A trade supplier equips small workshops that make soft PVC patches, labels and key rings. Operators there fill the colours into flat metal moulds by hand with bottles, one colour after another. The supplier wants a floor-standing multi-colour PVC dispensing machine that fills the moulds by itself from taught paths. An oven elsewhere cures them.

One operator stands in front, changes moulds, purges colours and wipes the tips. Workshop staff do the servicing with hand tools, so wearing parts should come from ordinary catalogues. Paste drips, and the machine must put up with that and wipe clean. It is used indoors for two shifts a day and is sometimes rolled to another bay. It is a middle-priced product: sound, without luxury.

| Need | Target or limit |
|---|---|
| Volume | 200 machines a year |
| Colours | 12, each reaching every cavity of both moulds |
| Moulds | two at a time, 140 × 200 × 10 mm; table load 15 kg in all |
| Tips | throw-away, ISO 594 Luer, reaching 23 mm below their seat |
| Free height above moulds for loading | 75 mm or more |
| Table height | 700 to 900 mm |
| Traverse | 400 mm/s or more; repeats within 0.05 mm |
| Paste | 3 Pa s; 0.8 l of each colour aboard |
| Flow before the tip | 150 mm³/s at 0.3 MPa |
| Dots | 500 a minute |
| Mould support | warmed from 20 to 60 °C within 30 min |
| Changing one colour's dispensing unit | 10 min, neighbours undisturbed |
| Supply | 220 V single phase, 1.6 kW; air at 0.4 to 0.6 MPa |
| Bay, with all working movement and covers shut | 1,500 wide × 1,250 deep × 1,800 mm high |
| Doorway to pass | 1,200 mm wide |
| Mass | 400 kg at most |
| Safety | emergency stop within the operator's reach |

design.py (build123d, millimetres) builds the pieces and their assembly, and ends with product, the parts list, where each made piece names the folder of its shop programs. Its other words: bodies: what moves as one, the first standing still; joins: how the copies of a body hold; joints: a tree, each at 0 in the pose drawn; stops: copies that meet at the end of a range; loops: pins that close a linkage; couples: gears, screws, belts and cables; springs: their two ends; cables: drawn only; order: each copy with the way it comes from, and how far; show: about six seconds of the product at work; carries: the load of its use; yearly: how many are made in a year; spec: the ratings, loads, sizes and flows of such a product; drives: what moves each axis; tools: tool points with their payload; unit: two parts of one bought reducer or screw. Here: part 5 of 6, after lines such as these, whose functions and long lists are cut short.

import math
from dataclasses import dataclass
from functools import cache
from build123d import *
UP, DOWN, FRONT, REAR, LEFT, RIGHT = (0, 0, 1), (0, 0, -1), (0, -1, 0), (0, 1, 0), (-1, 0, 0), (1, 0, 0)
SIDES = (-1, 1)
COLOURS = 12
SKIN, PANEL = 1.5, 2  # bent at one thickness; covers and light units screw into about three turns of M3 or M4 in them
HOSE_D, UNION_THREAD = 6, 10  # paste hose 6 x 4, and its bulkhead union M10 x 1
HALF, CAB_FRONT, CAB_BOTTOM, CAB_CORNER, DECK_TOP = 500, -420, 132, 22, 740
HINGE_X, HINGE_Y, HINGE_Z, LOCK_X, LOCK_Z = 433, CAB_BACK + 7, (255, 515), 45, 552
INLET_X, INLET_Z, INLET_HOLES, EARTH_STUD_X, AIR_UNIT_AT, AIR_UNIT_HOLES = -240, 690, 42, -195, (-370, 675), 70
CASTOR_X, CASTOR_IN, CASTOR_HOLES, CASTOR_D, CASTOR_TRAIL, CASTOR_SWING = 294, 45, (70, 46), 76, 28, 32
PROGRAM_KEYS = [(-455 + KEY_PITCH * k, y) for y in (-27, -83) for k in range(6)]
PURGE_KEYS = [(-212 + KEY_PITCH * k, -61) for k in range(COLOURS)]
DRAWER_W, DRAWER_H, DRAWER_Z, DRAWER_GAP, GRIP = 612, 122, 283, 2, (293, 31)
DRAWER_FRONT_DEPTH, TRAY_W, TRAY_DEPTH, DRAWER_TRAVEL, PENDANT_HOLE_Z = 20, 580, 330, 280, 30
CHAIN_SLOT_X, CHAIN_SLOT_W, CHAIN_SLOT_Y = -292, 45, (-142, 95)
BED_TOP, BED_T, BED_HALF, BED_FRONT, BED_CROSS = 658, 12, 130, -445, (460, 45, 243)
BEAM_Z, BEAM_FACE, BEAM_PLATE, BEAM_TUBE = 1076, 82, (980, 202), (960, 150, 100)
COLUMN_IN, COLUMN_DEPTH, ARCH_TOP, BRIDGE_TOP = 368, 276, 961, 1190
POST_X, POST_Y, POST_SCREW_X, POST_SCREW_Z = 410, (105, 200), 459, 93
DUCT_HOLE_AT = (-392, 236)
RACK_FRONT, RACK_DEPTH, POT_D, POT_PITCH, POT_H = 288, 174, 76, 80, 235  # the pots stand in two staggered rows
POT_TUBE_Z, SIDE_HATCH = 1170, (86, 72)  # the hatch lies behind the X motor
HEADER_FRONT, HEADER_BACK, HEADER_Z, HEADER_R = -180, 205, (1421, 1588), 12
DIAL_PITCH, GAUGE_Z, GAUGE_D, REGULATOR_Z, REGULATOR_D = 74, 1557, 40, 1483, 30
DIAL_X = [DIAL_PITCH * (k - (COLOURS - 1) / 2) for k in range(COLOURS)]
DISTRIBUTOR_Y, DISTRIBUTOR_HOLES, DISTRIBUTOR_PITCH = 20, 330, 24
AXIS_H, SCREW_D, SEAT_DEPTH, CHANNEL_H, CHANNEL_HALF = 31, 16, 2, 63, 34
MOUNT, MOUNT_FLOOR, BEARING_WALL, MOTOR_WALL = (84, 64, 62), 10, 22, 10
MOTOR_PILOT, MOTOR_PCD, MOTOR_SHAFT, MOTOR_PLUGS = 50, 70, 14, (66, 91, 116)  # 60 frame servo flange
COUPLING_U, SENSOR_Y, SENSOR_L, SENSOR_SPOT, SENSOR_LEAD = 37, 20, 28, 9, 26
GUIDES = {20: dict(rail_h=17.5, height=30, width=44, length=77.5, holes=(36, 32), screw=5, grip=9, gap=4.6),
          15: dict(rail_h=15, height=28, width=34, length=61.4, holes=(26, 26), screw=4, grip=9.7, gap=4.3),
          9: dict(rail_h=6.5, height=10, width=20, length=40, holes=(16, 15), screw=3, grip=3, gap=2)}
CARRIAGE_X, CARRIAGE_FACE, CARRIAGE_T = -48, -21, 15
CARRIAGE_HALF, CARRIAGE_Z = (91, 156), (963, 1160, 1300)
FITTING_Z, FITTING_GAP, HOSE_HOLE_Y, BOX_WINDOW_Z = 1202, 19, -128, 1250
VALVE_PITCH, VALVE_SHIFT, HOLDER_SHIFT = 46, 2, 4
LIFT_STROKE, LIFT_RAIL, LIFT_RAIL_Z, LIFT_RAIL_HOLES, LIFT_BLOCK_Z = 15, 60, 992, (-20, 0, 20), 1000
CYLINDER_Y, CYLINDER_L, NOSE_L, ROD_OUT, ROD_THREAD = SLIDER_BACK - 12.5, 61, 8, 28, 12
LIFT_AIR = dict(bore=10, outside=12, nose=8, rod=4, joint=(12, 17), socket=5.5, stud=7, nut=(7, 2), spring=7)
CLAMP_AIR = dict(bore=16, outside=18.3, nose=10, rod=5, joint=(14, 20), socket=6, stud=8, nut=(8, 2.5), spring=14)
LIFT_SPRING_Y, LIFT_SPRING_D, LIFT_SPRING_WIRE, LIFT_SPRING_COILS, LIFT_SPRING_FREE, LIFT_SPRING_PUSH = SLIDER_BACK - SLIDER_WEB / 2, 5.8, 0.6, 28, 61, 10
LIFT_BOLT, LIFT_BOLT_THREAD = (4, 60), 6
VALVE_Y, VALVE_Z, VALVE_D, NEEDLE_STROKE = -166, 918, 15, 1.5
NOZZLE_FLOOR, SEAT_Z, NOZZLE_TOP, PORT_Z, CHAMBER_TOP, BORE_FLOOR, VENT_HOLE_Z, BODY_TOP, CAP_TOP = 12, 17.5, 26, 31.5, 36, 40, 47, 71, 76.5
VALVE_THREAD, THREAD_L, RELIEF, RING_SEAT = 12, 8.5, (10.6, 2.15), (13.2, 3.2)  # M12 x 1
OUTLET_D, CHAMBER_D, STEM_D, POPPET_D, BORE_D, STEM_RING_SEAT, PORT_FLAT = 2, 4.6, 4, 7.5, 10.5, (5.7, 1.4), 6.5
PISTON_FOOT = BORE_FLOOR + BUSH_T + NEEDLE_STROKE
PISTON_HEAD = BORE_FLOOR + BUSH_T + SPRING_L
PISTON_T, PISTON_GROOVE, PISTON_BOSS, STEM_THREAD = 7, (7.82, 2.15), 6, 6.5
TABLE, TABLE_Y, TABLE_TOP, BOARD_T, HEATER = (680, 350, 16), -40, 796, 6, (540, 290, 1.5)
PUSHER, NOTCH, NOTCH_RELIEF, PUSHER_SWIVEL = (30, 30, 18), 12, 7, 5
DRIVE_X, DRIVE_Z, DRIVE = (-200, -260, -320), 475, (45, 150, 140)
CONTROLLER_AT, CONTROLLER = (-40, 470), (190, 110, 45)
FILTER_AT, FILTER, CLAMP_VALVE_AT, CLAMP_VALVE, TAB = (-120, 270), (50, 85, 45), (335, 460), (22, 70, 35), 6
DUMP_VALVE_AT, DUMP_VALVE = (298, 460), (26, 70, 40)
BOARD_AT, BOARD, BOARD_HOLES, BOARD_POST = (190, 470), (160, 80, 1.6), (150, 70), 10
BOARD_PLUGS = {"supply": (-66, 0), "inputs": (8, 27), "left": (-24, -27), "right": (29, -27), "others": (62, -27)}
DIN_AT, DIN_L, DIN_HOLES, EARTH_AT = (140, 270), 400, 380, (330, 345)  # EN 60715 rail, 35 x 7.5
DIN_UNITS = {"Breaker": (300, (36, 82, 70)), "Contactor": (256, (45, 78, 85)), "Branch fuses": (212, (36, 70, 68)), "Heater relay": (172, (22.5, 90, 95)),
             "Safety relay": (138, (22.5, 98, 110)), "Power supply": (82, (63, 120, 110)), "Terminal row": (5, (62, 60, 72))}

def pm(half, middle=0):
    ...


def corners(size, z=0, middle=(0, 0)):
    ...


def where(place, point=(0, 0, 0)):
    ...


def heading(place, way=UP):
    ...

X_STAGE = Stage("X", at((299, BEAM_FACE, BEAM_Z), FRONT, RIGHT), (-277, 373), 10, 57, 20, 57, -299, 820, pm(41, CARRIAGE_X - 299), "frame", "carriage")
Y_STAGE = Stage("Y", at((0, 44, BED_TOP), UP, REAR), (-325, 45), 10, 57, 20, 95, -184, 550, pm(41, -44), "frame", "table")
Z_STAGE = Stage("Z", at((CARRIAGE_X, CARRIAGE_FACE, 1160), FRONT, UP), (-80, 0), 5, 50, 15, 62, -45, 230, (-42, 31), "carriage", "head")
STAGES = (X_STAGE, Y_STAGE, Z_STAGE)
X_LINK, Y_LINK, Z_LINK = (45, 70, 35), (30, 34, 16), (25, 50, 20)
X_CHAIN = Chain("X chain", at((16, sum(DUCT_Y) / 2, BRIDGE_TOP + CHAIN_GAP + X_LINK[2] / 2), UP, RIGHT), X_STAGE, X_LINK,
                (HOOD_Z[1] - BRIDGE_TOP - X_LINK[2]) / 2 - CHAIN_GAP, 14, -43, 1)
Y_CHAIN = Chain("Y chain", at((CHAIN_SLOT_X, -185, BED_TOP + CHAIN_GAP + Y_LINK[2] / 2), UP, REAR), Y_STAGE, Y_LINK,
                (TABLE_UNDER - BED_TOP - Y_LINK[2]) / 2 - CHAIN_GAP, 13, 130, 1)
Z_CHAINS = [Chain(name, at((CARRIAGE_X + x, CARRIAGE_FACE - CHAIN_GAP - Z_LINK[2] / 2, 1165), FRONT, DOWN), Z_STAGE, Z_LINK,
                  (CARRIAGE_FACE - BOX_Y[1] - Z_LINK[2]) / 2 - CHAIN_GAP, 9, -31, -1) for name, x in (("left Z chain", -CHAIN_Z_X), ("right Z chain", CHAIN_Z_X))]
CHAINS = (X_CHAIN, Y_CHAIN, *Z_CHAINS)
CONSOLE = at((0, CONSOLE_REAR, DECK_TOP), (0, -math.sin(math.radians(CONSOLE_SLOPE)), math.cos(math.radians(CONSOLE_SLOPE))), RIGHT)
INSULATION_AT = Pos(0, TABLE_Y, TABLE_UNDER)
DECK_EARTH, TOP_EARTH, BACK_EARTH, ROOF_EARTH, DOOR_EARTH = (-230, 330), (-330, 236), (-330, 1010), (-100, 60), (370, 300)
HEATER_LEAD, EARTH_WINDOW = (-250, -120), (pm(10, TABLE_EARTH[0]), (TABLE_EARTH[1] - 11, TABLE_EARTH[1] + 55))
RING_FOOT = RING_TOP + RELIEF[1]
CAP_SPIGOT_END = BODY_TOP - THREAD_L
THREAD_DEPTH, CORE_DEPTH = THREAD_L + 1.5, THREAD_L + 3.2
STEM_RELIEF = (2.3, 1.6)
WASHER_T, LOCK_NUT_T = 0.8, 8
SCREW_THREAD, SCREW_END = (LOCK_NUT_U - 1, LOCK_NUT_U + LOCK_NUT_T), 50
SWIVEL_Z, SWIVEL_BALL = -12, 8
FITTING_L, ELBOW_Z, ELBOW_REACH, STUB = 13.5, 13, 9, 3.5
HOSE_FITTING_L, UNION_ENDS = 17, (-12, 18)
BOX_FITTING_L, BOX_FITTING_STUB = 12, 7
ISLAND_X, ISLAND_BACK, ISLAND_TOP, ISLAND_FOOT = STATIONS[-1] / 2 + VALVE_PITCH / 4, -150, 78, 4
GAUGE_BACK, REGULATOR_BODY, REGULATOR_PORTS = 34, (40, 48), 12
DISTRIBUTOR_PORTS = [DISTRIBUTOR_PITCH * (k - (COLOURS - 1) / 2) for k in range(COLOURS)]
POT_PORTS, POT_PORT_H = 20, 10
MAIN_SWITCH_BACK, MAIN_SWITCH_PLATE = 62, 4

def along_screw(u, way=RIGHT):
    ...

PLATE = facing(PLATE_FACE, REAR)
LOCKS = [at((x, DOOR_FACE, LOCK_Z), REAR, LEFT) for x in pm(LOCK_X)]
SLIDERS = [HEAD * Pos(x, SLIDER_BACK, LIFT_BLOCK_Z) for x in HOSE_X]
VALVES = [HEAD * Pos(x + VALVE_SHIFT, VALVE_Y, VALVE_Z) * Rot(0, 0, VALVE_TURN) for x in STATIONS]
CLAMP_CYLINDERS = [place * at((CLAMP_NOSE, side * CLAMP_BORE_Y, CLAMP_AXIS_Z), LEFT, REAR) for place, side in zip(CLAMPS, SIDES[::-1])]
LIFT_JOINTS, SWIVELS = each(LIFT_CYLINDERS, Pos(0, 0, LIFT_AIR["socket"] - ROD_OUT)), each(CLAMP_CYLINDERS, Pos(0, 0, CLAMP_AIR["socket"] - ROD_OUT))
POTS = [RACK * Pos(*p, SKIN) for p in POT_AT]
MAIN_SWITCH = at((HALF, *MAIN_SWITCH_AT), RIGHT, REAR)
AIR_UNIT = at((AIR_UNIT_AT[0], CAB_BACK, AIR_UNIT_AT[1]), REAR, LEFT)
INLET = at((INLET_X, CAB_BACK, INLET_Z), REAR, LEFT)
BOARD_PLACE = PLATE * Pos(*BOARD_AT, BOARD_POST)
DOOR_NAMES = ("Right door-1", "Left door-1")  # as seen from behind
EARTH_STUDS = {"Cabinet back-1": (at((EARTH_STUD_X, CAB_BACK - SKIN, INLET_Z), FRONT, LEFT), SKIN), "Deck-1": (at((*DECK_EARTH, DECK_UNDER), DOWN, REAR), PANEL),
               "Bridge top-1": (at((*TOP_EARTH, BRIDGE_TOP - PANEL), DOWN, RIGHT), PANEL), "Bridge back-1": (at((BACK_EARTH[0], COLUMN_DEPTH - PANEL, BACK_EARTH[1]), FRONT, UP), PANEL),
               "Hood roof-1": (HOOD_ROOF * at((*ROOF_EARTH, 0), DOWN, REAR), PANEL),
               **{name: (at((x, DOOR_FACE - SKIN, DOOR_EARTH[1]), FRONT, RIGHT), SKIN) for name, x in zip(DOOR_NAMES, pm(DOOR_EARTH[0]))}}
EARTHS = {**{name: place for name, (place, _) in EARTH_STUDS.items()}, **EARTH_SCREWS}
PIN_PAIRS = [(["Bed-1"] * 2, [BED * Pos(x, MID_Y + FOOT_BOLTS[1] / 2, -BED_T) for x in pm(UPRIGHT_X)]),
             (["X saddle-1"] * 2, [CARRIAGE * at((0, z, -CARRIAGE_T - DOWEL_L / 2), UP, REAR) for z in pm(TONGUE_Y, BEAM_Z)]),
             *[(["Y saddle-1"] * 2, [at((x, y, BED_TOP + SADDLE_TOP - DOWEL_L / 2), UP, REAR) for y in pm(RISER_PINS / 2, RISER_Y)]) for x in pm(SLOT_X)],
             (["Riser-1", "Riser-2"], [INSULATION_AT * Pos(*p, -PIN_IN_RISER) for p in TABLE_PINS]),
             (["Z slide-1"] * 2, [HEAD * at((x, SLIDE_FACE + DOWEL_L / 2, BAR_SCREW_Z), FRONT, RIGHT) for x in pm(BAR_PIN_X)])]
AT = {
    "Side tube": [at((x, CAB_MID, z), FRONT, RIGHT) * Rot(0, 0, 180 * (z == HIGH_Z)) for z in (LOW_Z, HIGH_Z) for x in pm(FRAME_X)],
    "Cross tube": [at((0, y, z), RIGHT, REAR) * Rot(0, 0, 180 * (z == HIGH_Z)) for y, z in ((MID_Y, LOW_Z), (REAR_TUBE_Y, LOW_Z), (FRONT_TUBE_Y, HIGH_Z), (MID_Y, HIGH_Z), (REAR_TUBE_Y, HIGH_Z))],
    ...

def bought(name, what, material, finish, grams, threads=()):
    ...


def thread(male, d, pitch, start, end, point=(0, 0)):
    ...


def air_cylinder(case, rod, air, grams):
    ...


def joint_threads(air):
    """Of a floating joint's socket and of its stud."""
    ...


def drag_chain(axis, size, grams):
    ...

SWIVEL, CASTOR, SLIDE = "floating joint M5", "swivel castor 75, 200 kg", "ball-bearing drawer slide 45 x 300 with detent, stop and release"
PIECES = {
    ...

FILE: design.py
    **bought("Union nut", "panel nut M10 x 1", "stainless steel", "stainless steel", 1.7, [thread(False, UNION_THREAD, 1, 0, 3)]),
    **bought("Elbow", "flow-control elbow fitting M5 for 4 tube, throttles both ways", "brass", "nickel", 7, [thread(True, 5, 0.8, 0, -STUB)]),
    **air_cylinder("Air cylinder", "Cylinder rod", LIFT_AIR, (22, 8)), **air_cylinder("Clamp cylinder", "Clamp rod", CLAMP_AIR, (48, 16)),
    **bought("Lift joint", "floating joint M4", "steel", "nickel", 10, joint_threads(LIFT_AIR)),
    **bought("Swivel socket", SWIVEL, "steel", "nickel", 11, joint_threads(CLAMP_AIR)[:1]), **bought("Swivel stud", SWIVEL, "steel", "nickel", 5, joint_threads(CLAMP_AIR)[1:]),
    **bought("Lift bolt", "shoulder screw 4 x 60, M3", "stainless steel", "stainless steel", 7, [thread(True, 3, 0.5, 0, -LIFT_BOLT_THREAD)]),
    **drag_chain("X", X_LINK, 40), **drag_chain("Y", Y_LINK, 7), **drag_chain("Z", Z_LINK, 10),
}
for name, threads in {
    "Valve body": [thread(True, VALVE_THREAD, 1, SEAT_Z, NOZZLE_TOP - RING_FOOT), thread(False, VALVE_THREAD, 1, BODY_TOP - RING_SEAT[1], BODY_TOP - THREAD_DEPTH)],
    "Valve nozzle": [thread(False, VALVE_THREAD, 1, NOZZLE_TOP - RING_SEAT[1], NOZZLE_TOP - THREAD_DEPTH)],
    "Valve cap": [thread(True, VALVE_THREAD, 1, CAP_SPIGOT_END, BODY_TOP - RING_FOOT)],
    "Valve needle": [thread(True, 3, 0.5, PISTON_FOOT + STEM_THREAD, PISTON_FOOT + STEM_RELIEF[1])],
    "Valve piston": [thread(False, 3, 0.5, PISTON_FOOT, PISTON_FOOT + STEM_THREAD + 1.5)],
}.items():
    PIECES[name]["threads"] = threads


# Copies by name
def ids(name, *numbers):
    return [f"{name}-{n}" for n in numbers or range(1, len(AT.get(name, [0])) + 1)]


def every(names):
    return [copy for name in names.split(", ") for copy in ids(name)]


def share(names, k, among):
    """The k-th of so many equal shares of each piece's copies."""
    return [copy for name in names.split(", ") for copy in ids(name)[k * len(ids(name)) // among:(k + 1) * len(ids(name)) // among]]


def of_stage(names, stage):
    return share(names, STAGES.index(stage), len(STAGES))


def of_chain(name, chain):
    return share(name, CHAINS.index(chain), len(CHAINS))


def earth_of(piece):
    """Stud, washer, lug and nut, or washer, lug and screw."""
    n = list(EARTHS).index(piece) + 1
    lug = [f"Toothed washer-{n}", f"Earth lug-{n}"]
    return [f"Earth stud-{n}", *lug, f"Earth nut-{n}"] if piece in EARTH_STUDS else [*lug, f"Earth screw-{n - len(EARTH_STUDS)}"]


def pins_in(*pieces):
    return [f"{name}-{n}" for n, (hosts, _) in enumerate(PIN_PAIRS, 1) for name, host in zip(("Dowel", "Diamond pin"), hosts) if host in pieces]


def links_of(chain):
    return share("Z link", Z_CHAINS.index(chain), 2) if chain in Z_CHAINS else ids(f"{chain.stage.name} link")


def link_bodies(chain):
    return [f"{chain.name} link {k + 1}" for k in range(chain.count)]


MOTORS = {X_STAGE: ("Servo motor-1", "Servo rotor-1"), Y_STAGE: ("Servo motor-2", "Servo rotor-2"), Z_STAGE: ("Brake motor-1", "Brake rotor-1")}
NUMBERS = range(1, COLOURS + 1)
HANDS = ("left", "right")


# What moves as one
def stage_fixed(stage):
    return every(f"{stage.name} rail, {stage.name} rail screw") + [MOTORS[stage][0]] + of_stage(
        "Motor mount, Mount screw, Bearing outer, Bearing cap, Cap screw, Motor screw, Bumper, Tail support, Tail screw, Tail outer, Limit switch, Switch screw", stage)


def stage_moving(stage):
    return every(f"{stage.name} block, {stage.name} block screw, {stage.name} ball nut") + of_stage("Nut bracket, Nut screw, Bracket screw", stage)


def stage_turning(stage):
    return [f"{stage.name} ball screw-1", MOTORS[stage][1]] + of_stage("Bearing inner, Bearing spacer, Bearing nut, Coupling, Tail inner, Tail clip", stage)


BODIES = {
    "frame": ["Side tube-1"],
    "table": stage_moving(Y_STAGE) + every("Y saddle, Riser, Riser screw, Insulation, Heating mat, Table, Table screw, Rear fence, Middle fence, Fence screw, Left clamp, Right clamp, Clamp screw")
    + every("Y chain end, Table chain screw, Trough, Trough screw, Clamp cylinder") + ids("Air fitting")[COLOURS:] + earth_of("Table-1") + pins_in("Y saddle-1", *ids("Riser")),
    "carriage": stage_moving(X_STAGE) + stage_fixed(Z_STAGE) + every("X saddle, Carriage plate, Carriage screw, Hood, Hood roof, Hood screw, X chain end, Z chain foot")
    + pins_in("X saddle-1") + earth_of("Hood roof-1") + ids("Chain end screw", 1, 2) + share("Chain foot screw", 1, 2),
    "head": stage_moving(Z_STAGE) + pins_in("Z slide-1") + ids("Chain end screw")[2:] + every(
        "Z slide, Blanking screw, Box bracket, Head screw, Head box, Box end, Box screw, Box cover, Box cover screw, Left solenoid island, Right solenoid island, Island screw, Box fitting, "
        "Valve bar, Bar screw, Holder, Holder screw, Lift rail, Lift rail screw, Air cylinder, Lift spring, Elbow, Sheet nut, Hose union, Union nut, Z chain end"),
    **{f"{stage.name} screw": stage_turning(stage) for stage in STAGES},
    **{f"valve {n}": [f"Air fitting-{n}"] + share("Cylinder rod, Rod nut, Lift joint, Lift bolt, Lift block, Slider, Slider screw, Pinch screw, Valve body, Valve nozzle, Valve cap, "
                                                  "Guide bush, Valve spring, Stem seal, Nozzle seal, Cap seal, Paste fitting", n - 1, COLOURS) for n in NUMBERS},
    **{f"needle {n}": share("Valve needle, Valve piston, Piston seal", n - 1, COLOURS) for n in NUMBERS},
    **{f"{hand} rod": share("Clamp rod, Clamp rod nut, Swivel socket", k, 2) for k, hand in enumerate(HANDS)},
    **{f"{hand} pusher": share("Pusher, Swivel stud", k, 2) for k, hand in enumerate(HANDS)},
    "drawer": every("Drawer front, Drawer tray, Drawer bush, Slide inner, Tray screw, Teach pendant"),
    **{f"door {k + 1}": [name] + share("Hinge eye, Lock body, Lock nut", k, 2) + earth_of(name) for k, name in enumerate(DOOR_NAMES)},
    **{f"lock {k}": [f"Lock cam-{k}"] for k in (1, 2)},
    **{body: [link] for chain in CHAINS for body, link in zip(link_bodies(chain), links_of(chain))},
}


def joined(how, firsts, seconds):
    return [[a, b, how] for a in firsts for b in seconds]


def paired(how, firsts, seconds):
    return [[a, b, how] for a, b in zip(firsts, seconds)]


JOINS = [
    *joined("weld", ids("Side tube", 1, 2), ids("Cross tube", 1, 2) + every("Drawer tube, Cabinet floor")), *joined("weld", ids("Side tube", 3, 4), ids("Cross tube", 3, 4, 5)),
    *paired("weld", ids("Leg") * 2, ids("Side tube", 1, 2, 1, 2, 3, 4, 3, 4)), *joined("weld", ids("Plate post"), ids("Cross tube", 1, 4)),
    *paired("weld", ids("Bed pad"), ids("Cross tube", 3, 3, 4, 4, 4, 4)),
    *paired("weld", ids("Foot plate") * 2, ids("Side tube", 1, 2, 1, 2) + ids("Drawer tube", 1, 1) + ids("Cross tube", 2, 2)),
    *joined("weld", every("Left side, Right side"), every("Cabinet front, Cabinet back")), *paired("weld", every("Left side, Right side"), ids("Side tube", 1, 2)),
    *joined("weld", ["Cabinet front-1"], ["Drawer tube-1", "Cross tube-3", "Console chin-1", "Console wall-1"]), *joined("weld", ["Cabinet back-1"], ids("Cross tube", 2, 5) + ids("Hinge pin")),
    *joined("weld", ["Console wall-1"], every("Console chin, Console top")),
    *paired("weld", ids("Hinge eye"), [name for name in DOOR_NAMES for _ in HINGE_Z]), ["Drawer front-1", "Drawer tray-1", "weld"],
    *paired("weld", ids("Bridge foot"), ids("Upright")), *joined("weld", ["Beam tube-1"], every("Upright, Beam plate")),
    *joined("weld", every("Bridge front, Bridge top"), every("Left column side, Right column side")), *joined("weld", ["Bridge top-1"], every("Bridge front, Inner wall, Post")),
    *paired("weld", ids("Inner wall") * 2, every("Left column side, Right column side, Post")), *joined("weld", every("Left column wall, Right column wall"), every("Bridge underside, Cross bar")),
    ["Header floor-1", "Header wall-1", "weld"], ["Hood-1", "Hood roof-1", "weld"], ["Pot rack-1", "Pot guide-1", "weld"], *joined("weld", ["Head box-1"], ids("Box end")),
    *[[pin, host, "press"] for host in dict.fromkeys(host for hosts, _ in PIN_PAIRS for host in hosts) for pin in pins_in(host)],
    *paired("press", ids("Header nut"), ids("Inner wall", 1, 1, 2, 2)),
    *joined("press", ids("Sheet nut"), ["Head box-1"]), *paired("press", ids("Earth stud"), EARTH_STUDS), *joined("press", ids("Deck stud"), ["Deck-1"]),
    *paired("press", ids("Lead bush"), ["Bed-1"] * 3 + ["Beam plate-1"] * 3 + ["Beam tube-1"] * 3),  # they grip by fine ribs and are drawn plain
    ["Duct bush-1", "Bridge top-1", "snap"], ["Drawer bush-1", "Drawer tray-1", "snap"],
    *[join for stage in STAGES for join in [*joined("clamp", of_stage("Coupling", stage), stage_turning(stage)[:2]), *joined("press", of_stage("Tail inner", stage), stage_turning(stage)[:1]),
                                            *paired("glue", of_stage("Bumper", stage), of_stage("Motor mount, Tail support", stage))]],
    *paired("press", ids("Gauge pointer"), ids("Gauge dial")),
    *paired("clamp", ids("Slider"), ids("Valve body")), *joined("snap", every(", ".join(DIN_UNITS)), ["DIN rail-1"]), ["Thermostat clip-1", "Thermostat-1", "clamp"],
    ["Heating mat-1", "Table-1", "glue"], ["Wiper pad-1", "Wiper tray-1", "rests"], ["Teach pendant-1", "Drawer tray-1", "rests"], *joined("rests", ids("Pot"), ["Pot rack-1"]),
]


def joint(name, kind, on, moves, place, way, travel=None, **more):
    return {"name": name, "type": kind, "on": on, "moves": moves, "at": where(place), "axis": heading(place, way), **({"range": travel} if travel else {}), **more}


def chain_joints(chain):  # the links bend one way only, against stops that aren't drawn
    most, bodies = 50, link_bodies(chain)
    return [joint(body, "hinge", on, body, link, FRONT, (round(-turn - 1, 1), round(most - turn, 1)), limp=True)
            for body, on, link, turn in zip(bodies, [chain.stage.base] + bodies, chain.links, chain.turns())]


DOOR_SWING = 174
JOINTS = [
    *[joint(s.name, "slide", s.base, s.moves, s.frame * along_screw(s.nut_u), UP, s.travel) for s in STAGES],
    *[joint(f"{s.name} screw", "hinge", s.base, f"{s.name} screw", s.frame * along_screw(0), UP) for s in STAGES],
    *[joint(f"lift {n}", "slide", "head", f"valve {n}", place, UP, (-LIFT_STROKE, 0)) for n, place in zip(NUMBERS, SLIDERS)],
    *[joint(f"needle {n}", "slide", f"valve {n}", f"needle {n}", place * Pos(0, 0, PISTON_HEAD), UP, (-NEEDLE_STROKE, 0)) for n, place in zip(NUMBERS, VALVES)],
    *[joint(f"{hand} clamp", "slide", "table", f"{hand} rod", place, DOWN, (0, LIFT_STROKE)) for hand, place in zip(HANDS, CLAMP_CYLINDERS)],
    *[joint(f"{hand} swivel", "hinge", f"{hand} rod", f"{hand} pusher", Pos(where(place, (0, 0, SWIVEL_Z))), UP, pm(PUSHER_SWIVEL), slack=True) for hand, place in zip(HANDS, SWIVELS)],
    joint("drawer", "slide", "frame", "drawer", Pos(0, CAB_FRONT, DRAWER_Z), FRONT, (0, DRAWER_TRAVEL), comes_out=True),
    *[joint(f"door {k}", "hinge", "frame", f"door {k}", Pos(side * HINGE_X, HINGE_Y, HINGE_Z[0]), (0, 0, -side), (0, DOOR_SWING), after={f"lock {k}": 90}, lifts_off=True) for k, side in zip((1, 2), SIDES)],
    *[joint(f"lock {k}", "hinge", f"door {k}", f"lock {k}", place, (0, 0, side), (0, 90), holds_by=[f"Lock body-{k}", f"Lock cam-{k}"]) for k, side, place in zip((1, 2), SIDES, LOCKS)],
    *[hinge for chain in CHAINS for hinge in chain_joints(chain)],
]


def stop(name, value, first, second):
    return {"joint": name, "at": value, "between": [first, second]}


STOPS = [
    *[stop(s.name, end, f"{s.name} ball nut-1", bumper) for s in STAGES for end, bumper in zip(s.travel[::-1], of_stage("Bumper", s))],
    *[stop(f"lift {n}", end, f"Cylinder rod-{n}", f"Air cylinder-{n}") for n in NUMBERS for end in (-LIFT_STROKE, 0)],
    *[stop(f"{hand} clamp", end, f"Clamp rod-{n}", f"Clamp cylinder-{n}") for n, hand in enumerate(HANDS, 1) for end in (0, LIFT_STROKE)],
    *[stop(f"needle {n}", 0, f"Valve needle-{n}", f"Valve body-{n}") for n in NUMBERS],
    *[stop(f"needle {n}", -NEEDLE_STROKE, f"Valve piston-{n}", f"Guide bush-{n}") for n in NUMBERS],
]

# Drives: 1.27 N m (3.8 at the peak) and 3000 rpm through a ball screw of 90 per cent; air at 5 bar (7 at the most), less the springs
TORQUE, PEAK_TORQUE, RPM, EFFICIENCY, AIR_BAR, MOST_BAR = 1.27, 3.8, 3000, 0.9, 5, 7


def thrust(stage, torque):
    return round(2000 * math.pi * torque * EFFICIENCY / stage.lead, -1)


def air_drive(name, fixed, moving, bore, speed, spring=0):
    rated, peak = (math.floor(bar / 10 * math.pi * bore ** 2 / 4) - spring for bar in (AIR_BAR, MOST_BAR))
    return {"joint": name, "by": [fixed, moving], "rated": rated, "peak": peak, "speed": speed}


DRIVES = [
    *[{"joint": s.name, "by": MOTORS[s], "rated": thrust(s, TORQUE), "peak": thrust(s, PEAK_TORQUE), "speed": RPM / 60 * s.lead, "brake": s is Z_STAGE} for s in STAGES],
    *[air_drive(f"lift {n}", f"Air cylinder-{n}", f"Cylinder rod-{n}", LIFT_AIR["bore"], 150, LIFT_AIR["spring"] + LIFT_SPRING_PUSH) for n in NUMBERS],
    *[air_drive(f"{hand} clamp", f"Clamp cylinder-{n}", f"Clamp rod-{n}", CLAMP_AIR["bore"], 150, CLAMP_AIR["spring"]) for n, hand in enumerate(HANDS, 1)],
    *[air_drive(f"needle {n}", f"Valve body-{n}", f"Valve piston-{n}", BORE_D, 75) for n in NUMBERS],
]


# Order of assembly. Clinch parts go in before welding, all else after the coat; screws on moving parts, and the needles' threads, get medium threadlocker
def put(what, way=UP, travel=60):
    return {"put": every(what) if isinstance(what, str) else what, "from": way, "travel": round(travel)}


def lead_in(what, *moves):
    return {"put": what, "path": moves}


def axis_of(copy):
    name, number = copy.rsplit("-", 1)
    return heading(AT[name][int(number) - 1])


def along_axis(what, travel=30, sense=1):
    """Screws and the like, each along its own axis."""
    ways = {}
    for copy in every(what) if isinstance(what, str) else what:
        ways.setdefault(tuple(sense * v + 0 for v in axis_of(copy)), []).append(copy)
    return [put(same, way, travel) for way, same in ways.items()]


def aside(name, first, steps, way, travel):
    """Built on the bench, then put in as one."""
    return [{"group": name, "steps": [{"put": first}, *steps]}, put([f"@{name}"], way, travel)]

def stud_steps(sheet):
    return along_axis(earth_of(sheet)[:1], 20, -1)


def earth_steps(piece):
    return [step for copy in earth_of(piece)[-3:] for step in along_axis([copy])]


def stage_steps(stage, saddle):
    name, out, ahead, back = stage.name, heading(stage.frame), heading(stage.frame, RIGHT), heading(stage.frame, LEFT)
    front_bumper, tail_bumper = of_stage("Bumper", stage)
    bearings = zip(of_stage("Bearing inner", stage), of_stage("Bearing outer", stage))
    rail_start, rail_end = pm(stage.rail_length / 2 + GUIDES[stage.guide]["length"], stage.rail_u)
    return [
        put(f"{name} rail", out), *along_axis(f"{name} rail screw"),
        put(f"{name} block", ahead, rail_end - stage.block_u[0]) if stage is Z_STAGE else put(f"{name} block", back, stage.block_u[1] - rail_start),
        put(of_stage("Limit switch", stage), out), *along_axis(of_stage("Switch screw", stage)),
        *aside(f"{name} spindle", every(f"{name} ball screw, {name} ball nut"), [
            put(of_stage("Nut bracket", stage), ahead, SCREW_END + 30 - stage.bracket_u), *along_axis(of_stage("Nut screw", stage), 22),
            *aside(f"{name} fixed bearing", of_stage("Motor mount", stage), [*[put(list(rings), ahead, 90) for rings in bearings], put(of_stage("Bearing cap", stage), ahead, 80),
                                                                           *along_axis(of_stage("Cap screw", stage), 80), put([front_bumper], back, 30)], ahead, 80),
            put(of_stage("Bearing spacer", stage), ahead, 80), put(of_stage("Bearing nut", stage), ahead, 80), put(of_stage("Coupling", stage), ahead, 70),
            put(list(MOTORS[stage]), ahead, 50), *along_axis(of_stage("Motor screw", stage), 170),
            *aside(f"{name} tail", of_stage("Tail support", stage), [put([tail_bumper], ahead, 30)], back, 50),
            put(of_stage("Tail inner, Tail outer", stage), back, 30), put(of_stage("Tail clip", stage), heading(stage.frame, FRONT), 45)], out, 90),
        *along_axis(of_stage("Mount screw, Tail screw", stage), 70),
        put(saddle, out, 90), *along_axis(every(f"{name} block screw") + of_stage("Bracket screw", stage), 70)]


def valve_steps(n):
    def one(name):
        return [f"{name}-{n}"]
    return aside(f"valve {n}", one("Valve body"), [
        put(one("Stem seal"), UP, 40), put(one("Guide bush"), UP, 40), put(one("Valve needle"), DOWN, 45), put(one("Valve spring"), UP, 40),
        *aside(f"piston {n}", one("Valve piston"), [put(one("Piston seal"), UP, 10)], UP, 35),
        *aside(f"cap {n}", one("Valve cap"), [put(one("Cap seal"), DOWN, 12), put(one("Air fitting"), UP, 12)], UP, 15),
        put(one("Nozzle seal"), DOWN, 15), put(one("Valve nozzle"), DOWN, 15), *along_axis(one("Paste fitting"), 12)], DOWN, 60)


def slider_steps(n):
    """The block runs up its rail, and the floating joint is screwed into the slider."""
    return aside(f"slider {n}", [f"Lift block-{n}"], [put([f"Slider-{n}"], FRONT, 20), *along_axis(share("Slider screw", n - 1, COLOURS))], DOWN, 70)


def clamp_steps(k, block_name):
    out, ahead = heading(CLAMP_CYLINDERS[k]), heading(CLAMP_CYLINDERS[k], DOWN)
    return aside(f"{HANDS[k]} clamp", [block_name], [put(share("Clamp cylinder, Clamp rod", k, 2), out, 100), put([f"Air fitting-{COLOURS + k + 1}"], out, 20),
                                                    *[put(share(names, k, 2), ahead, 20) for names in ("Clamp rod nut", "Swivel socket, Swivel stud", "Pusher")]], UP, 40)


BUTTON_CAPS = every("Red cap, Yellow cap, Green cap")
OFF_CONSOLE, INTO_CONSOLE = heading(CONSOLE), heading(CONSOLE, DOWN)
ORDER = [
    {"put": ["Side tube-1"]}, put(ids("Cross tube", 1, 2) + ids("Drawer tube"), RIGHT), put(["Side tube-2"], RIGHT), put("Leg, Plate post"),
    put(ids("Side tube", 3, 4)), put(ids("Cross tube", 3, 4, 5)), put("Bed pad"), put("Foot plate", DOWN), put("Cabinet floor", DOWN),
    put("Left side", LEFT), put("Right side", RIGHT), put("Cabinet front", FRONT), *aside("cabinet back", ["Cabinet back-1"], stud_steps("Cabinet back-1"), REAR, 60), put("Hinge pin", REAR),
    put("Console chin", FRONT), put("Console wall", UP, 200), put("Console top"),
    *[put(share("Castor plate, Castor fork, Castor axle", k, 4), DOWN) for k in range(4)],
    *[lead_in(ids("Castor screw")[k::4], (0, 0, -14), (1.5 * x, 2 * y, 0), (0, 0, -110)) for k, (x, y, _) in enumerate(corners(CASTOR_HOLES))],
    *[step for k in range(4) for step in aside(f"foot {k + 1}", share("Foot, Foot pad", k, 4), [put(share(nut, k, 4), UP, 130) for nut in ("Foot nut", "Foot lock nut")], DOWN, 60)],
    lead_in(["Fan-1", "Main switch-1"], (-100, 0, 0), (0, 0, 450)), put("Switch plate, Switch knob", RIGHT), put("Mains inlet", REAR),
    *along_axis("Fan screw, Switch plate screw, Inlet screw"), *earth_steps("Cabinet back-1"),
    *[step for k in (0, 1) for step in aside(f"{HANDS[k]} runner", share("Drawer cheek", k, 2), [put(share("Slide outer", k, 2), (-SIDES[k], 0, 0)), *along_axis(share("Slide screw", k, 2))], UP, 60)],
    *along_axis("Cheek screw"),
    *aside("drawer", ["Drawer tray-1"], [put("Drawer front", FRONT), put(["Slide inner-1"], LEFT), put(["Slide inner-2"], RIGHT), *along_axis("Tray screw"),
                                     put("Drawer bush", REAR), put("Teach pendant", UP, 140)], FRONT, 400),
    *aside("electrics", ["Electrics plate-1"], [
        put("Servo drive, Controller, Mains filter, Clamp solenoid, Dump valve, DIN rail, Board post", REAR), *along_axis("Unit screw, DIN screw", 150), *earth_steps("Electrics plate-1"),
        put("Valve board", REAR), *along_axis("Board screw"), put(", ".join(DIN_UNITS), REAR)], REAR, 260),
    *along_axis("Plate screw"),
    *[step for k, name in enumerate(DOOR_NAMES) for step in aside(f"door {k + 1}", [name], [*stud_steps(name), put(share("Hinge eye", k, 2), (SIDES[k], 0, 0)), *earth_steps(name)], UP, 25)],
    put("Lock body", REAR), *[lead_in(ids(name), (0, -120, 0), (0, 0, 300)) for name in ("Lock nut", "Lock cam")], put("Air unit", REAR), *along_axis("Air unit screw"),
    put("Bed shim", UP, 110),
    *aside("bed", ["Bed-1"], [put(ids("Lead bush")[:3] + pins_in("Bed-1")), *stage_steps(Y_STAGE, "Y saddle"), put(pins_in("Y saddle-1")), put("Riser, Deck post, Y chain foot"),
                              *along_axis(ids("Riser screw") + of_chain("Chain foot screw", Y_CHAIN), 70), put(pins_in(*ids("Riser")))], UP, 160),
    *along_axis("Bed screw"), put("Left rib, Right rib", UP, 110), *along_axis("Rib screw"), put("Bridge shim", UP, 100),
    *aside("deck", ["Deck-1"], [put("Deck stud"), *stud_steps("Deck-1"), *earth_steps("Deck-1"), put("Lamp neck, Lamp head"), put("Lamp nut", DOWN)], UP, 70),
    *[lead_in([nut], (0, 0, -25), (-side * 260, 0, 0), (0, 60, 0), (0, 0, 150)) for nut, side in zip(ids("Deck nut"), SIDES)],
    put("Deck strip"), *along_axis("Deck post screw, Deck screw"), put("Wiper tray"), *along_axis("Wiper screw"), put("Wiper pad"),
    *aside("table", ["Table-1"], [put("Heating mat", DOWN), put("Insulation", DOWN), put("Y chain end", DOWN), *along_axis("Table chain screw"),
                                  *earth_steps("Table-1"), put("Trough", REAR), *along_axis("Trough screw")], UP, 60),
    *along_axis("Table screw"), put("Rear fence, Middle fence"),
    *clamp_steps(0, "Left clamp-1"), *clamp_steps(1, "Right clamp-1"), *along_axis("Fence screw, Clamp screw", 40),
    *aside("bridge", ["Beam tube-1"], [put("Beam plate", FRONT), put("Upright", DOWN), put("Bridge foot", DOWN)], UP, 140),
    *along_axis("Bridge screw", 100),
    *along_axis(ids("Lead bush")[3:]), *stage_steps(X_STAGE, "X saddle"), *along_axis("Standoff"),
    *aside("arch", ["Left column wall-1"], [put("Cross bar", RIGHT), put("Right column wall", RIGHT), put("Bridge underside")], FRONT, 300),
    *aside("bridge shell", ["Bridge front-1"], [
        *aside("bridge top", ["Bridge top-1"], stud_steps("Bridge top-1"), REAR, 60), put("Left column side", LEFT), put("Right column side", RIGHT),
        *[step for k in (0, 1) for step in aside(f"{HANDS[k]} inner wall", share("Inner wall", k, 2), along_axis(share("Header nut", k, 2)), REAR, 300)],
        put("Post"), put("Duct bush"), *earth_steps("Bridge top-1")], FRONT, 300),
    put("Side hatch", RIGHT), *along_axis("Hatch screw, Front screw"), put("X cover", FRONT), *along_axis("X cover screw"), put("Post cover", FRONT), *along_axis("Post screw"),
    put("Cable tray, X chain foot"), put("Tray washer"), *along_axis(ids("Cable tray screw") + of_chain("Chain foot screw", X_CHAIN), 50),
    put(pins_in("X saddle-1"), FRONT), put("Carriage plate", FRONT), *along_axis("Carriage screw"),
    *stage_steps(Z_STAGE, "Z slide"), put("Blanking screw", FRONT), put("Z chain foot", FRONT), *along_axis(share("Chain foot screw", 1, 2)),
    put(pins_in("Z slide-1"), FRONT), put("Valve bar", FRONT), *along_axis("Bar screw"), put("Holder", FRONT), *along_axis("Holder screw"), put("Lift rail", FRONT), *along_axis("Lift rail screw"),
    *[put([f"Air cylinder-{n}", f"Cylinder rod-{n}"], UP, 40) for n in NUMBERS], put("Elbow", UP, 20), put("Rod nut", DOWN, 20), put("Lift joint", DOWN, 20),
    *[step for n in NUMBERS for step in slider_steps(n)], put("Lift spring", UP, 90), put("Lift bolt", UP, 110),
    *[step for n in NUMBERS for step in valve_steps(n)], *along_axis("Pinch screw"),
    *aside("head box", ["Head box-1"], [
        put("Sheet nut"), put(["Box end-1"], LEFT), put(["Box end-2"], RIGHT), put("Hose union", DOWN), put("Union nut"), put("Box bracket", DOWN), *along_axis("Box screw"),
        put("Left solenoid island, Right solenoid island", UP, 130), *along_axis("Island screw", 130),
        *along_axis("Box fitting"), put("Z chain end", REAR), *along_axis(ids("Chain end screw")[2:])], UP, 320),
    *along_axis("Head screw"), put("Box cover", FRONT, 100), *along_axis("Box cover screw"),
    *aside("hood", ["Hood-1"], [*aside("hood roof", ["Hood roof-1"], stud_steps("Hood roof-1"), UP, 60), *earth_steps("Hood roof-1"),
                                 put("X chain end", DOWN), *along_axis(ids("Chain end screw", 1, 2), 45)], UP, 200), *along_axis("Hood screw"),
    *[{"put": [link], "in_place": "opened"} for chain in CHAINS for link in links_of(chain)],
    *aside("header", ["Header floor-1"], [
        put("Header wall"), put("Air distributor", UP, 170), *along_axis("Distributor screw", 170), put("Regulator", REAR), put("Regulator nut", FRONT),
        *[put(share("Gauge, Gauge dial, Gauge pointer", k, COLOURS), FRONT) for k in range(COLOURS)], put("Gauge nut", REAR)], UP, 80),
    put("Header shim", UP, 40), *along_axis("Header screw"), put("Header lid", UP, 170), *along_axis("Lid screw"),
    {"group": "bridge back", "steps": [{"put": ["Bridge back-1"]}, *stud_steps("Bridge back-1"), *earth_steps("Bridge back-1")]},
    lead_in(["@bridge back"], (0, 8, 0), (0, 0, 20), (0, 150, 0)), *along_axis("Back screw"),
    put("Arch cover", REAR), *along_axis("Arch cover screw"),
    put("Rack leg"), *along_axis("Leg screw"), *aside("pot rack", ["Pot rack-1"], [put("Pot guide")], REAR, 60), *along_axis("Rack screw"), put("Pot", UP, 140),
    *aside("control panel", ["Control plate-1"], [
        put("Key", OFF_CONSOLE), put("Key nut", INTO_CONSOLE), *[put(list(unit), OFF_CONSOLE) for unit in zip(ids("Button body"), BUTTON_CAPS)], put("Stop button, Stop knob", OFF_CONSOLE),
        put("Button nut", INTO_CONSOLE), put("Thermostat, Thermostat screen", OFF_CONSOLE, 90), put("Thermostat clip", INTO_CONSOLE, 90)], OFF_CONSOLE, 90),
    *along_axis("Panel screw"),
]


def glide(path, seconds):
    """Through the points (X, Y, Z) in short steps; the drag chains roll along."""
    poses = []
    for a, b in zip(path, path[1:]):
        count = max(math.ceil(abs(q - p) / step) for p, q, step in zip(a, b, (20, 14, 10)))
        poses += [[round(p + (q - p) * (k + 1) / count, 1) for p, q in zip(a, b)] for k in range(count)]
    steps = []
    for pose in poses:
        move = {stage.name: value for stage, value in zip(STAGES, pose)}
        for chain in CHAINS:
            angles = zip(link_bodies(chain), chain.turns(move[chain.stage.name]), chain.turns())
            move.update({name: round(now - drawn, 2) for name, now, drawn in list(angles)[1:-1]})
        steps.append({"move": move, "seconds": round(seconds / len(poses), 3), "steady": True})
    return steps


def dispense(colours, work):
    def move(name, value, seconds):
        return {"move": {f"{name} {n}": value for n in colours}, "seconds": seconds}
    return [move("lift", -LIFT_STROKE, 0.15), move("needle", -NEEDLE_STROKE, 0.1), *work, move("needle", 0, 0.1), move("lift", 0, 0.15)]


HOME, LOW = (0, 0, 0), Z_STAGE.stroke[0] + 8  # the working tip is then 2 above a mould of 10
PURGE = (-CARRIAGE_X - VALVE_SHIFT, Y_STAGE.stroke[0] + 4, LOW)
RING = [(230 - 25 * math.cos(k * math.pi / 6), 25 * math.sin(k * math.pi / 6) - 160, LOW) for k in range(13)]
SQUARE = [(x, y, LOW) for x, y in ((-90, -145), (-130, -145), (-130, -175), (-90, -175), (-90, -145))]
SHOW = [{"move": {f"{hand} clamp": LIFT_STROKE / 2 for hand in HANDS}, "seconds": 0.2}, *glide([HOME, PURGE], 0.9), *dispense(NUMBERS, []),
        *glide([PURGE, RING[0]], 0.5), *dispense([1], glide(RING, 0.9)), *glide([RING[-1], SQUARE[0]], 0.8), *dispense([COLOURS], glide(SQUARE, 0.8)),
        *glide([SQUARE[-1], HOME], 0.6), {"move": {f"{hand} clamp": 0 for hand in HANDS}, "seconds": 0.2}]


def way(body, *points, smooth=False):
    return [(body, Vector(p), smooth) for p in points]


def fixed(*points):
    return way("frame", *points)


def cable(d, finish, *ways):
    """From corner to corner, with bends of three diameters and more; it passes right through the smooth points."""
    stops, through = [stop for part in ways for stop in part], []
    legs = [b[1] - a[1] for a, b in zip(stops, stops[1:])]
    shares = [0.9 if smooth or k in (0, len(legs)) else 0.48 for k, (_, _, smooth) in enumerate(stops)] + [0]  # of a leg, by what stands at its far end
    for k, (body, point, smooth) in enumerate(stops):
        before, after = legs[max(k - 1, 0)], legs[min(k, len(legs) - 1)]
        come, go = before.normalized(), after.normalized()
        turn = math.radians(come.get_angle(go))
        cut = min(3.5 * d * math.tan(turn / 2), before.length * shares[k - 1], after.length * shares[k + 1])
        marks = [(point, (come + go).normalized())] if smooth or turn < 0.1 else [(point - come * cut, come), (point + go * cut, go)]
        through += [[body, [round(v, 1) for v in p], [round(v, 3) for v in toward]] for p, toward in marks]
    return {"d": d, "finish": finish, "through": through}


def through_chain(chain, across, inward=0):
    pitch, _, height = chain.size
    mouth = height / 2 + 22
    stops = [(chain.stage.base, chain.frame, -mouth), *[(body, link, pitch / 2) for body, link in zip(link_bodies(chain), chain.links)], (chain.stage.moves, chain.moving_end, mouth)]
    return [stop for body, place, x in stops for stop in way(body, where(place, (x, across, inward)), smooth=True)]


UNITS = {"X drive": (DRIVE_X[2], DRIVE_Z, DRIVE), "Y drive": (DRIVE_X[1], DRIVE_Z, DRIVE), "Z drive": (DRIVE_X[0], DRIVE_Z, DRIVE), "Controller": (*CONTROLLER_AT, CONTROLLER),
         "Filter": (*FILTER_AT, FILTER), "Solenoid": (*CLAMP_VALVE_AT, CLAMP_VALVE), "Dump valve": (*DUMP_VALVE_AT, DUMP_VALVE),
         **{name: (x, DIN_AT[1], size) for name, (x, size) in DIN_UNITS.items()}}
OVER_PLATE, OVER_BED, MID_LANE, LOW_LANE, SUPPLY_LANE, REAR_LANE = 578, 700, 360, 188, 335, 325
# Three layers in the X chain; hoses and the islands' feeds fill the first two
X_LAYERS, X_LANE = (10, 3.5, -3), 6.4
# Across (outward) and inward in a Z chain: six hoses, from the middle of the head outward, then an island's cable and its air
Z_LANES = [(-16.5, -3.3), (-5.5, -3.3), (16.5, 3.3), (-16.5, 3.3), (5.5, -3.3), (16.5, -3.3), (-5.5, 3.3), (5.5, 3.3)]


def terminal(unit, edge, across, out, lane):
    """From a unit's upper (1) or lower (-1) edge to the height of a lane."""
    x, z, size = UNITS[unit]
    return fixed(*[where(PLATE, (x + across, level, out)) for level in (z + edge * size[1] / 2, lane)])


def board_plug(name, across, out, lane):
    x, y = BOARD_PLUGS[name]
    return fixed(*[where(BOARD_PLACE, (x + across, y, z)) for z in (BOARD[2], out)], where(PLATE, (BOARD_AT[0] + x + across, lane, BOARD_POST + out)))


def jumper(d, finish, start, end):
    return cable(d, finish, start, end[::-1])


def from_front(start, x):
    """Under the bed and over the electrics plate."""
    _, y, _ = start[-1][1]
    return start + fixed((x, y, OVER_PLATE))


def into_console(x, point, back):
    return fixed((x, -260, OVER_PLATE), (x, -340, 662), (x, -450, 662), *[where(CONSOLE, (*point, -depth)) for depth in (back + 25, back)])


def to_console(start, x, point, back):
    return from_front(start, x) + into_console(x, point, back)


def into_y_chain(across):
    return fixed(*[(CHAIN_SLOT_X - across, -250, z) for z in (OVER_PLATE, where(Y_CHAIN.frame)[2])]) + through_chain(Y_CHAIN, across)


def to_table(start, across):
    return from_front(start, CHAIN_SLOT_X - across) + into_y_chain(across)


def to_carriage(start, across, inward):
    """Over the bed, up the left column behind the beam, through the bush, along the tray and through the X chain."""
    chain = through_chain(X_CHAIN, across, inward)
    (_, y, z), level = chain[0][1], start[-1][1].Z
    column, duct = DUCT_HOLE_AT[0] + across + 8, DUCT_HOLE_AT[1] + 1.1 * (inward - X_LAYERS[1])
    return start + fixed((column, duct, level), (column, duct, z), (column, y, z)) + chain


def over_carriage(run, *points):
    """From the X chain's moving end forward, over the carriage plate."""
    end_x, end_y, end_z = run[-1][1]
    return run + way("carriage", (end_x - 30 - (end_z - 1370), end_y, end_z), *points)


def behind_motor(run, x, z):
    """The corners of the lane that passes behind the Z motor."""
    turn = over_carriage(run)[-1][1].X
    return [(turn, CARRIAGE_FACE + 11, z), (x, CARRIAGE_FACE + 11, z)]


def to_head(run, k, lane):
    """Down the carriage plate and round a Z chain."""
    outward, inward = Z_LANES[lane]
    links, z = through_chain(Z_CHAINS[k], SIDES[k] * outward, inward), CARRIAGE_Z[2] + 8 + 6.3 * lane
    x, y, _ = links[0][1]
    return over_carriage(run, *(behind_motor(run, x - 45, z) if k else []), (x, y, z)) + links


def motor_plug(stage, k, reach):
    return way(stage.base, *[where(stage.frame * along_screw(MOUNT[0]), (-42 - out, 0, MOTOR_PLUGS[k])) for out in (reach, 0)])


def motor_cable(stage, k, finish):
    level = OVER_BED + 8 * k
    start = terminal(f"{stage.name} drive", 1, 12 * k - 6, 95 + 12 * k + 8 * STAGES.index(stage), level)
    rear = start[-1][1].Y
    if stage is X_STAGE:
        plug, x, y = motor_plug(stage, k, 10), 350 - 8 * k, where(stage.frame, (0, 0, AXIS_H))[1]
        return cable(6, finish, start, fixed((x, y, level), (430 + 8 * k, y, level), (430 + 8 * k, y, 985)), plug)
    if stage is Y_STAGE:
        plug = motor_plug(stage, k, 40 - 10 * k)
        return cable(6, finish, start, fixed((plug[0][1].X, rear, level)), plug)
    return to_z_motor(6, finish, to_carriage(start, X_LANE * (k - 3.5), X_LAYERS[2]), k)


def to_z_motor(d, finish, run, k):
    plug = motor_plug(Z_STAGE, k, 30)
    x, _, z = plug[0][1]
    return cable(d, finish, over_carriage(run, *behind_motor(run, x, z + 3)), plug)


def sensor_cable(stage, k):
    (u, side, ahead), n = stage.sensors[k], 3 * STAGES.index(stage) + k
    start = terminal("Controller", 1, 10 * n - 85, 36, OVER_PLATE)
    x, y, _ = start[-1][1]

    def sensor(*points):
        return way(stage.base, *[where(stage.frame, (u - ahead * SENSOR_LEAD + du, side * across, z))
                                 for du, across, z in (*points, (0, SENSOR_Y, 4), (ahead * (SENSOR_LEAD - SENSOR_L / 2), SENSOR_Y, 4))])
    if stage is Y_STAGE:
        end = sensor((0, SENSOR_Y, OVER_PLATE - BED_TOP))
        return cable(3, GREY_CORD, start, fixed((x, 100, OVER_PLATE)), end)
    start += fixed((x, 262 + 4 * n, OVER_PLATE), (x, 262 + 4 * n, OVER_BED + 24))
    if stage is X_STAGE:
        end = sensor((0, SENSOR_Y, BEAM_FACE - 214))
        column = math.copysign(400 + 5 * k, end[0][1].X)
        return cable(3, GREY_CORD, start, fixed((column, 262 + 4 * n, OVER_BED + 24), (column, 214, OVER_BED + 24), (column, 214, end[0][1].Z)), end)
    beside = 38 + 1.75 * k
    end = sensor((1320 - where(stage.frame)[2] - u + ahead * SENSOR_LEAD, beside, 4), (0, beside, 4))
    run, (x, _, z) = to_carriage(start, 3.5 * k - 5, X_LAYERS[2]), end[0][1]
    return cable(3, GREY_CORD, over_carriage(run, (x, CARRIAGE_FACE + 26, z)), end)


def island_feed(k, finish, start, layer, end_x, end_z):
    """An island's cable (layer 0) or air (layer 1), through the window of the head box."""
    run = to_head(to_carriage(start, X_LANE * (k - 3.5), X_LAYERS[layer]), k, COLOURS // 2 + layer)
    x, y, _ = run[-1][1]
    return cable(6, finish, run, way("head", (x, y, end_z), (CARRIAGE_X + SIDES[k] * end_x, ISLAND_BACK, end_z)))


def air_outlet(across):
    return fixed(*[where(AIR_UNIT, (across, 0, -out)) for out in (8, 85 + across)])


def long_hose(k):
    """From a pot's coupling over the bridge, through both chains and the window of the head box to its union.
    At 3 bar the longest line, 3.2 m in all, passes 200 mm3/s of paste of 3 Pa s."""
    chain, rank = k // (COLOURS // 2), round(abs(k - (COLOURS - 1) / 2) - 0.5)
    links, (x, y, z) = through_chain(X_CHAIN, X_LANE * (k // 2 - 1.5), X_LAYERS[k % 2]), where(POTS[k], (0, 0, POT_H + 1.5 * POT_PORT_H))
    lane, turn, flat, (_, tray_y, tray_z) = 268 - 5 * k, 14 * k - 335, BRIDGE_TOP + 4 + 6.5 * (k % 2), links[0][1]
    jog = 20 * (abs(x - turn) < 38)
    run = fixed((x, y, z), (x, y, flat), (x, lane + jog, flat), (turn, lane - jog, flat), (turn, 165, flat), (turn, 125, tray_z), (turn, tray_y, tray_z)) + links
    run = to_head(run, chain, rank)
    (x, y, _), union, level = run[-1][1], where(AT["Hose union"][k], (0, 0, UNION_ENDS[1])), BOX_WINDOW_Z + 6 * (rank % 3) - 1
    inside = [(x + math.copysign(22, union[0] - x), HOSE_HOLE_Y - 12, level)] * (abs(union[0] - x) > 70)
    return cable(HOSE_D, "clear", run, way("head", (x, y, level), *inside, (*union[:2], level), union))


def short_hose(k):
    """Hangs free from the union; its bow holds 20 of slack for the lift. It passes between the holders and bends into the valve"""
    x, y, z = where(AT["Hose union"][k], (0, 0, UNION_ENDS[0]))
    inlet, corner = (where(AT["Paste fitting"][k], (0, 0, HOSE_FITTING_L + out)) for out in (0, 21))
    return cable(HOSE_D, "clear", way("head", (x, y, z), (x, y, z - 20), (corner[0], VALVE_Y - 4, z - 75)), way(f"valve {k + 1}", (*corner[:2], LIFT_BLOCK_Z + 10), corner, inlet))


def head_tubes(k):
    """The blue tube lowers the valve, the orange one opens it."""
    (left, y, z), (right, _, _) = (where(place, (0, 0, BOX_FITTING_L)) for place in AT["Box fitting"][2 * k:2 * k + 2])
    elbow, cap = where(AT["Elbow"][k], (0, -ELBOW_REACH, ELBOW_Z)), where(VALVES[k], (0, 0, CAP_TOP + FITTING_L))
    return [cable(4, "#2f6fe0 plastic", way("head", (left, y, z), (left, y - 16, z), (left + 2, y - 14, z - 50), (elbow[0], elbow[1] - 26, elbow[2]), elbow)),
            cable(4, "#f0502a plastic", way("head", (right, y, z), (right, y - 18, z), (right + 1, y - 16, z - 45)), way(f"valve {k + 1}", (cap[0], cap[1], cap[2] + 45), cap))]


def header_tubes(k):
    """Distributor to regulator, regulator to gauge, and regulator down a post and along the front of the rack to the cock of its pot."""
    x, back, floor = DIAL_X[k], HEADER_FRONT + SKIN + REGULATOR_BODY[1], HEADER_Z[0] + PANEL
    rank = round(abs(x) / DIAL_PITCH - 0.5)
    post, lane, (pot_x, pot_y, pot_z) = math.copysign(POST_X + 11 + 7 * rank, x), 5 * rank - 100, where(POTS[k], (-POT_PORTS, -12, POT_H + POT_PORT_H))
    before_pots = COLUMN_DEPTH + 7 + 1.2 * rank
    corner = (pot_x, before_pots if abs(post - pot_x) > 28 else pot_y - 14, pot_z)
    return [cable(4, AIR_TUBE, fixed((DISTRIBUTOR_PORTS[k], DISTRIBUTOR_Y, floor + 34), (DISTRIBUTOR_PORTS[k], DISTRIBUTOR_Y, REGULATOR_Z), (x, back + 30, REGULATOR_Z), (x, back, REGULATOR_Z))),
            cable(4, AIR_TUBE, fixed((x, back, REGULATOR_Z + REGULATOR_PORTS), (x, back + 18, REGULATOR_Z + REGULATOR_PORTS), (x, back + 18, GAUGE_Z), (x, HEADER_FRONT + GAUGE_BACK, GAUGE_Z))),
            cable(4, AIR_TUBE, fixed((x, back, REGULATOR_Z - REGULATOR_PORTS), (x, back + 18, REGULATOR_Z - REGULATOR_PORTS), (x, lane, floor + 14), (post, lane, floor + 14), (post, 150, floor + 14), (post, 150, POT_TUBE_Z),
                                     (post, before_pots, POT_TUBE_Z), corner, (pot_x, pot_y, pot_z)))]


def clamp_tube(k, loop):
    run = to_table(terminal("Solenoid", 1, 10 * k - 5, 25, OVER_PLATE), 1 + 4.4 * k)
    x, y, z = run[-1][1]
    port = [where(CLAMP_CYLINDERS[k], (0, 0, CYLINDER_L + FITTING_L + out)) for out in (25, 0)]
    return cable(4, "#e9e9e2 plastic", run, way("table", (x, y - 32 - 6 * k, z)), way("table", *loop, smooth=True), way("table", *port))


def key_loom(row, back):
    """Runs from key to key and leaves two cores at each."""
    return [cable(4, GREY_CORD, fixed(*[where(CONSOLE, (*p, -back - down)) for p, down in ((a, 0), (a, 16), (b, 16), (b, 0))])) for a, b in zip(row, row[1:])]


def to_heater(run, across):
    x, y, z = run[-1][1]
    mat_x, mat_y, mat_z = where(INSULATION_AT, (HEATER_LEAD[0] + across, HEATER_LEAD[1], BOARD_T - HEATER[2]))
    return run + way("table", (mat_x, mat_y, z - 9), (mat_x, mat_y, mat_z))


def earth_lug(piece, body="frame"):
    return way(body, *[where(EARTHS[piece], (0, out, WASHER_T + 2.4)) for out in (38, 16)])


def earth_wire(k, *ways):
    """From one of the earth terminals up behind the bed."""
    start = terminal("Terminal row", 1, 28 - 4 * k, 52, OVER_PLATE - 8)
    return start + fixed((start[-1][1].X - 60, REAR_LANE - 40, OVER_PLATE + 25), (-250, REAR_LANE - 40, OVER_BED + 5 + 3 * k)) + [stop for part in ways for stop in part]


def door_strap(k):
    """A loop that lets the door swing."""
    side, start = SIDES[k], terminal("Terminal row", -1, -SIDES[k] * 10, 56, LOW_LANE + 12)
    return cable(3, EARTH_CORD, start, fixed((side * 300, 300, LOW_LANE + 12), (side * 395, 320, 260), (side * 395, 320, 330)),
                 way("frame", (side * 350, 335, 410), (side * 345, 375, 400), smooth=True), earth_lug(DOOR_NAMES[k], f"door {k + 1}"))


BLACK_CORD, GREY_CORD, ORANGE_CORD, EARTH_CORD, AIR_TUBE = "black rubber", "#8a8d92 rubber", "#e8701c rubber", "#7db82e rubber", "#2f6fe0 plastic"
KEY_ROWS = (PROGRAM_KEYS[:6], PROGRAM_KEYS[6:], PURGE_KEYS[::-1])

# Rails: 220 V, 7.3 A in use and 10.8 A with all at its rating, from the 16 A inlet through the main switch, the breaker (C16, 30 mA) and the 16 A filter
#        to the power supply and the contactor (25 A), on 1.5 mm2; the drives' peaks last under a second, 27.6 A if they all fall together, which these bear;
#        switched 220 V from the contactor through a fuse each to the three drives (2.8 A each, 8.4 A peak) and the heater relay (1.8 A);
#        24 V, 5 A from the power supply through the fused terminal row to controller, safety relay, thermostat, fan and lamp (2.9 A with all on);
#        switched 24 V, 1.5 A from the safety relay to the valve board and the dump valve;
#        air, 5 bar, from the air unit to both islands and the clamp solenoid, and through the dump valve to the distributor and the pots.
# Earth: from the inlet to a stud in the cabinet and on to the electrics plate; from its earth terminals to each drive, the heated table, the deck,
#        the bridge shell, its rear cover, the hood and both doors. Toothed washers bond the cable tray, and each motor has a core of its own from its drive.
# Motors: each has an orange power cable (4 x 0.75) and a black encoder cable from its drive; those of Z run through the X chain.
# Outputs: the valve board switches the 24 solenoids of the islands (one 16-core cable each), the clamp solenoid and the Z brake (0.3 A).
# Inputs: nine limit and home sensors, the keys, the buttons and the pendant go to the controller; the thermocouple goes to the thermostat, which works the heater relay.
# Stop: its two contacts go to the safety relay. Its instant contacts make the drives brake (0.13 s from full speed) and tell the controller, which shuts the valves.
#       0.2 s later the delayed ones open STO and drop the contactor, the valve board and the dump valve: drives and heater are dead, the brake holds Z,
#       the clamps let go, the springs raise the valves, and the pots vent. The green button resets it.
CABLES = [
    cable(7, BLACK_CORD, fixed(where(INLET, (-5, 0, -24)), (INLET_X + 5, REAR_LANE, INLET_Z), (INLET_X + 5, REAR_LANE, OVER_PLATE - 8), (415, REAR_LANE, OVER_PLATE - 8), (415, 100, OVER_PLATE - 8),
                               *[where(MAIN_SWITCH, (10, 0, -MAIN_SWITCH_BACK - out)) for out in (40, 0)])),
    jumper(7, BLACK_CORD, fixed(*[where(MAIN_SWITCH, (-10, 0, -MAIN_SWITCH_BACK - out)) for out in (0, 55)], (420, 60, 510), (420, REAR_LANE, 510), (420, REAR_LANE, MID_LANE + 25),
                                (-DIN_UNITS["Breaker"][0], REAR_LANE, MID_LANE + 25)), terminal("Breaker", 1, 0, 45, MID_LANE + 25)),
    cable(3, EARTH_CORD, fixed(*[where(INLET, p) for p in ((7, 0, -24), (7, 0, -50), (7, -38, -50), (INLET_X - EARTH_STUD_X, -38, -35))]), earth_lug("Cabinet back-1")),
    cable(3, EARTH_CORD, earth_lug("Cabinet back-1")[::-1], fixed((EARTH_STUD_X, 300, INLET_Z - 38), *[where(PLATE, (EARTH_AT[0] + 25, z, out)) for z, out in ((620, 99), (400, 60))]),
          earth_lug("Electrics plate-1")),
    cable(3, EARTH_CORD, to_table(terminal("Terminal row", 1, 28, 58, OVER_PLATE), 9.4), earth_lug("Table-1", "table")),
    cable(3, EARTH_CORD, earth_wire(0)[:-1], earth_lug("Deck-1")),
    cable(3, EARTH_CORD, earth_wire(1, fixed((-340, 203, OVER_BED + 8), (-420, 203, OVER_BED + 8), (-420, 203, BRIDGE_TOP - 25))), earth_lug("Bridge top-1")),
    cable(3, EARTH_CORD, earth_wire(2, fixed((-420, 256, OVER_BED + 11), (-420, 256, BACK_EARTH[1]))), earth_lug("Bridge back-1")),
    cable(3, EARTH_CORD, to_carriage(earth_wire(3), 5.5, X_LAYERS[2]), earth_lug("Hood roof-1", "carriage")),
    door_strap(0), door_strap(1),
    *[jumper(3, EARTH_CORD, terminal("Terminal row", 1, -28, 44 + 5 * k, SUPPLY_LANE + 3), terminal(f"{s.name} drive", -1, 17, 44 + 5 * k, SUPPLY_LANE + 3)) for k, s in enumerate(STAGES)],
    jumper(7, BLACK_CORD, terminal("Breaker", -1, 0, 30, LOW_LANE), terminal("Filter", -1, 0, 30, LOW_LANE)),
    jumper(7, BLACK_CORD, terminal("Filter", 1, -12, 16, MID_LANE), terminal("Contactor", 1, 0, 16, MID_LANE)),
    jumper(6, BLACK_CORD, terminal("Filter", 1, 12, 26, MID_LANE), terminal("Power supply", 1, 15, 26, MID_LANE)),
    jumper(7, BLACK_CORD, terminal("Contactor", -1, 10, 50, LOW_LANE + 12), terminal("Branch fuses", -1, 0, 50, LOW_LANE + 12)),
    jumper(5, BLACK_CORD, terminal("Branch fuses", 1, 13.5, 26, MID_LANE - 12), terminal("Heater relay", 1, 0, 26, MID_LANE - 12)),
    *[jumper(6, BLACK_CORD, terminal("Branch fuses", 1, 4.5 - 9 * k, 36 + 8 * k, MID_LANE + 10), terminal(f"{s.name} drive", -1, 0, 36 + 8 * k, MID_LANE + 10)) for k, s in enumerate(STAGES)],
    jumper(5, GREY_CORD, terminal("Power supply", 1, -15, 40, MID_LANE - 8), terminal("Terminal row", 1, 24, 40, MID_LANE - 8)),
    jumper(4, GREY_CORD, terminal("Terminal row", 1, -24, 36, MID_LANE + 20), terminal("Controller", -1, -20, 36, MID_LANE + 20)),
    jumper(5, GREY_CORD, terminal("Safety relay", 1, 0, 96, MID_LANE + 30), board_plug("supply", 0, 35, MID_LANE + 30)),
    jumper(4, GREY_CORD, terminal("Terminal row", -1, 20, 45, LOW_LANE), terminal("Safety relay", -1, 0, 45, LOW_LANE)),
    jumper(4, GREY_CORD, terminal("Safety relay", 1, 0, 36, SUPPLY_LANE + 5), terminal("Contactor", 1, -12, 36, SUPPLY_LANE + 5)),
    *[jumper(4, GREY_CORD, terminal("Safety relay", 1, 0, 62 + 8 * k, MID_LANE - 14), terminal(f"{s.name} drive", -1, -12, 62 + 8 * k, MID_LANE - 14)) for k, s in enumerate(STAGES)],
    jumper(4, GREY_CORD, terminal("Safety relay", 1, 0, 26, MID_LANE + 25), terminal("Controller", -1, 60, 26, MID_LANE + 25)),
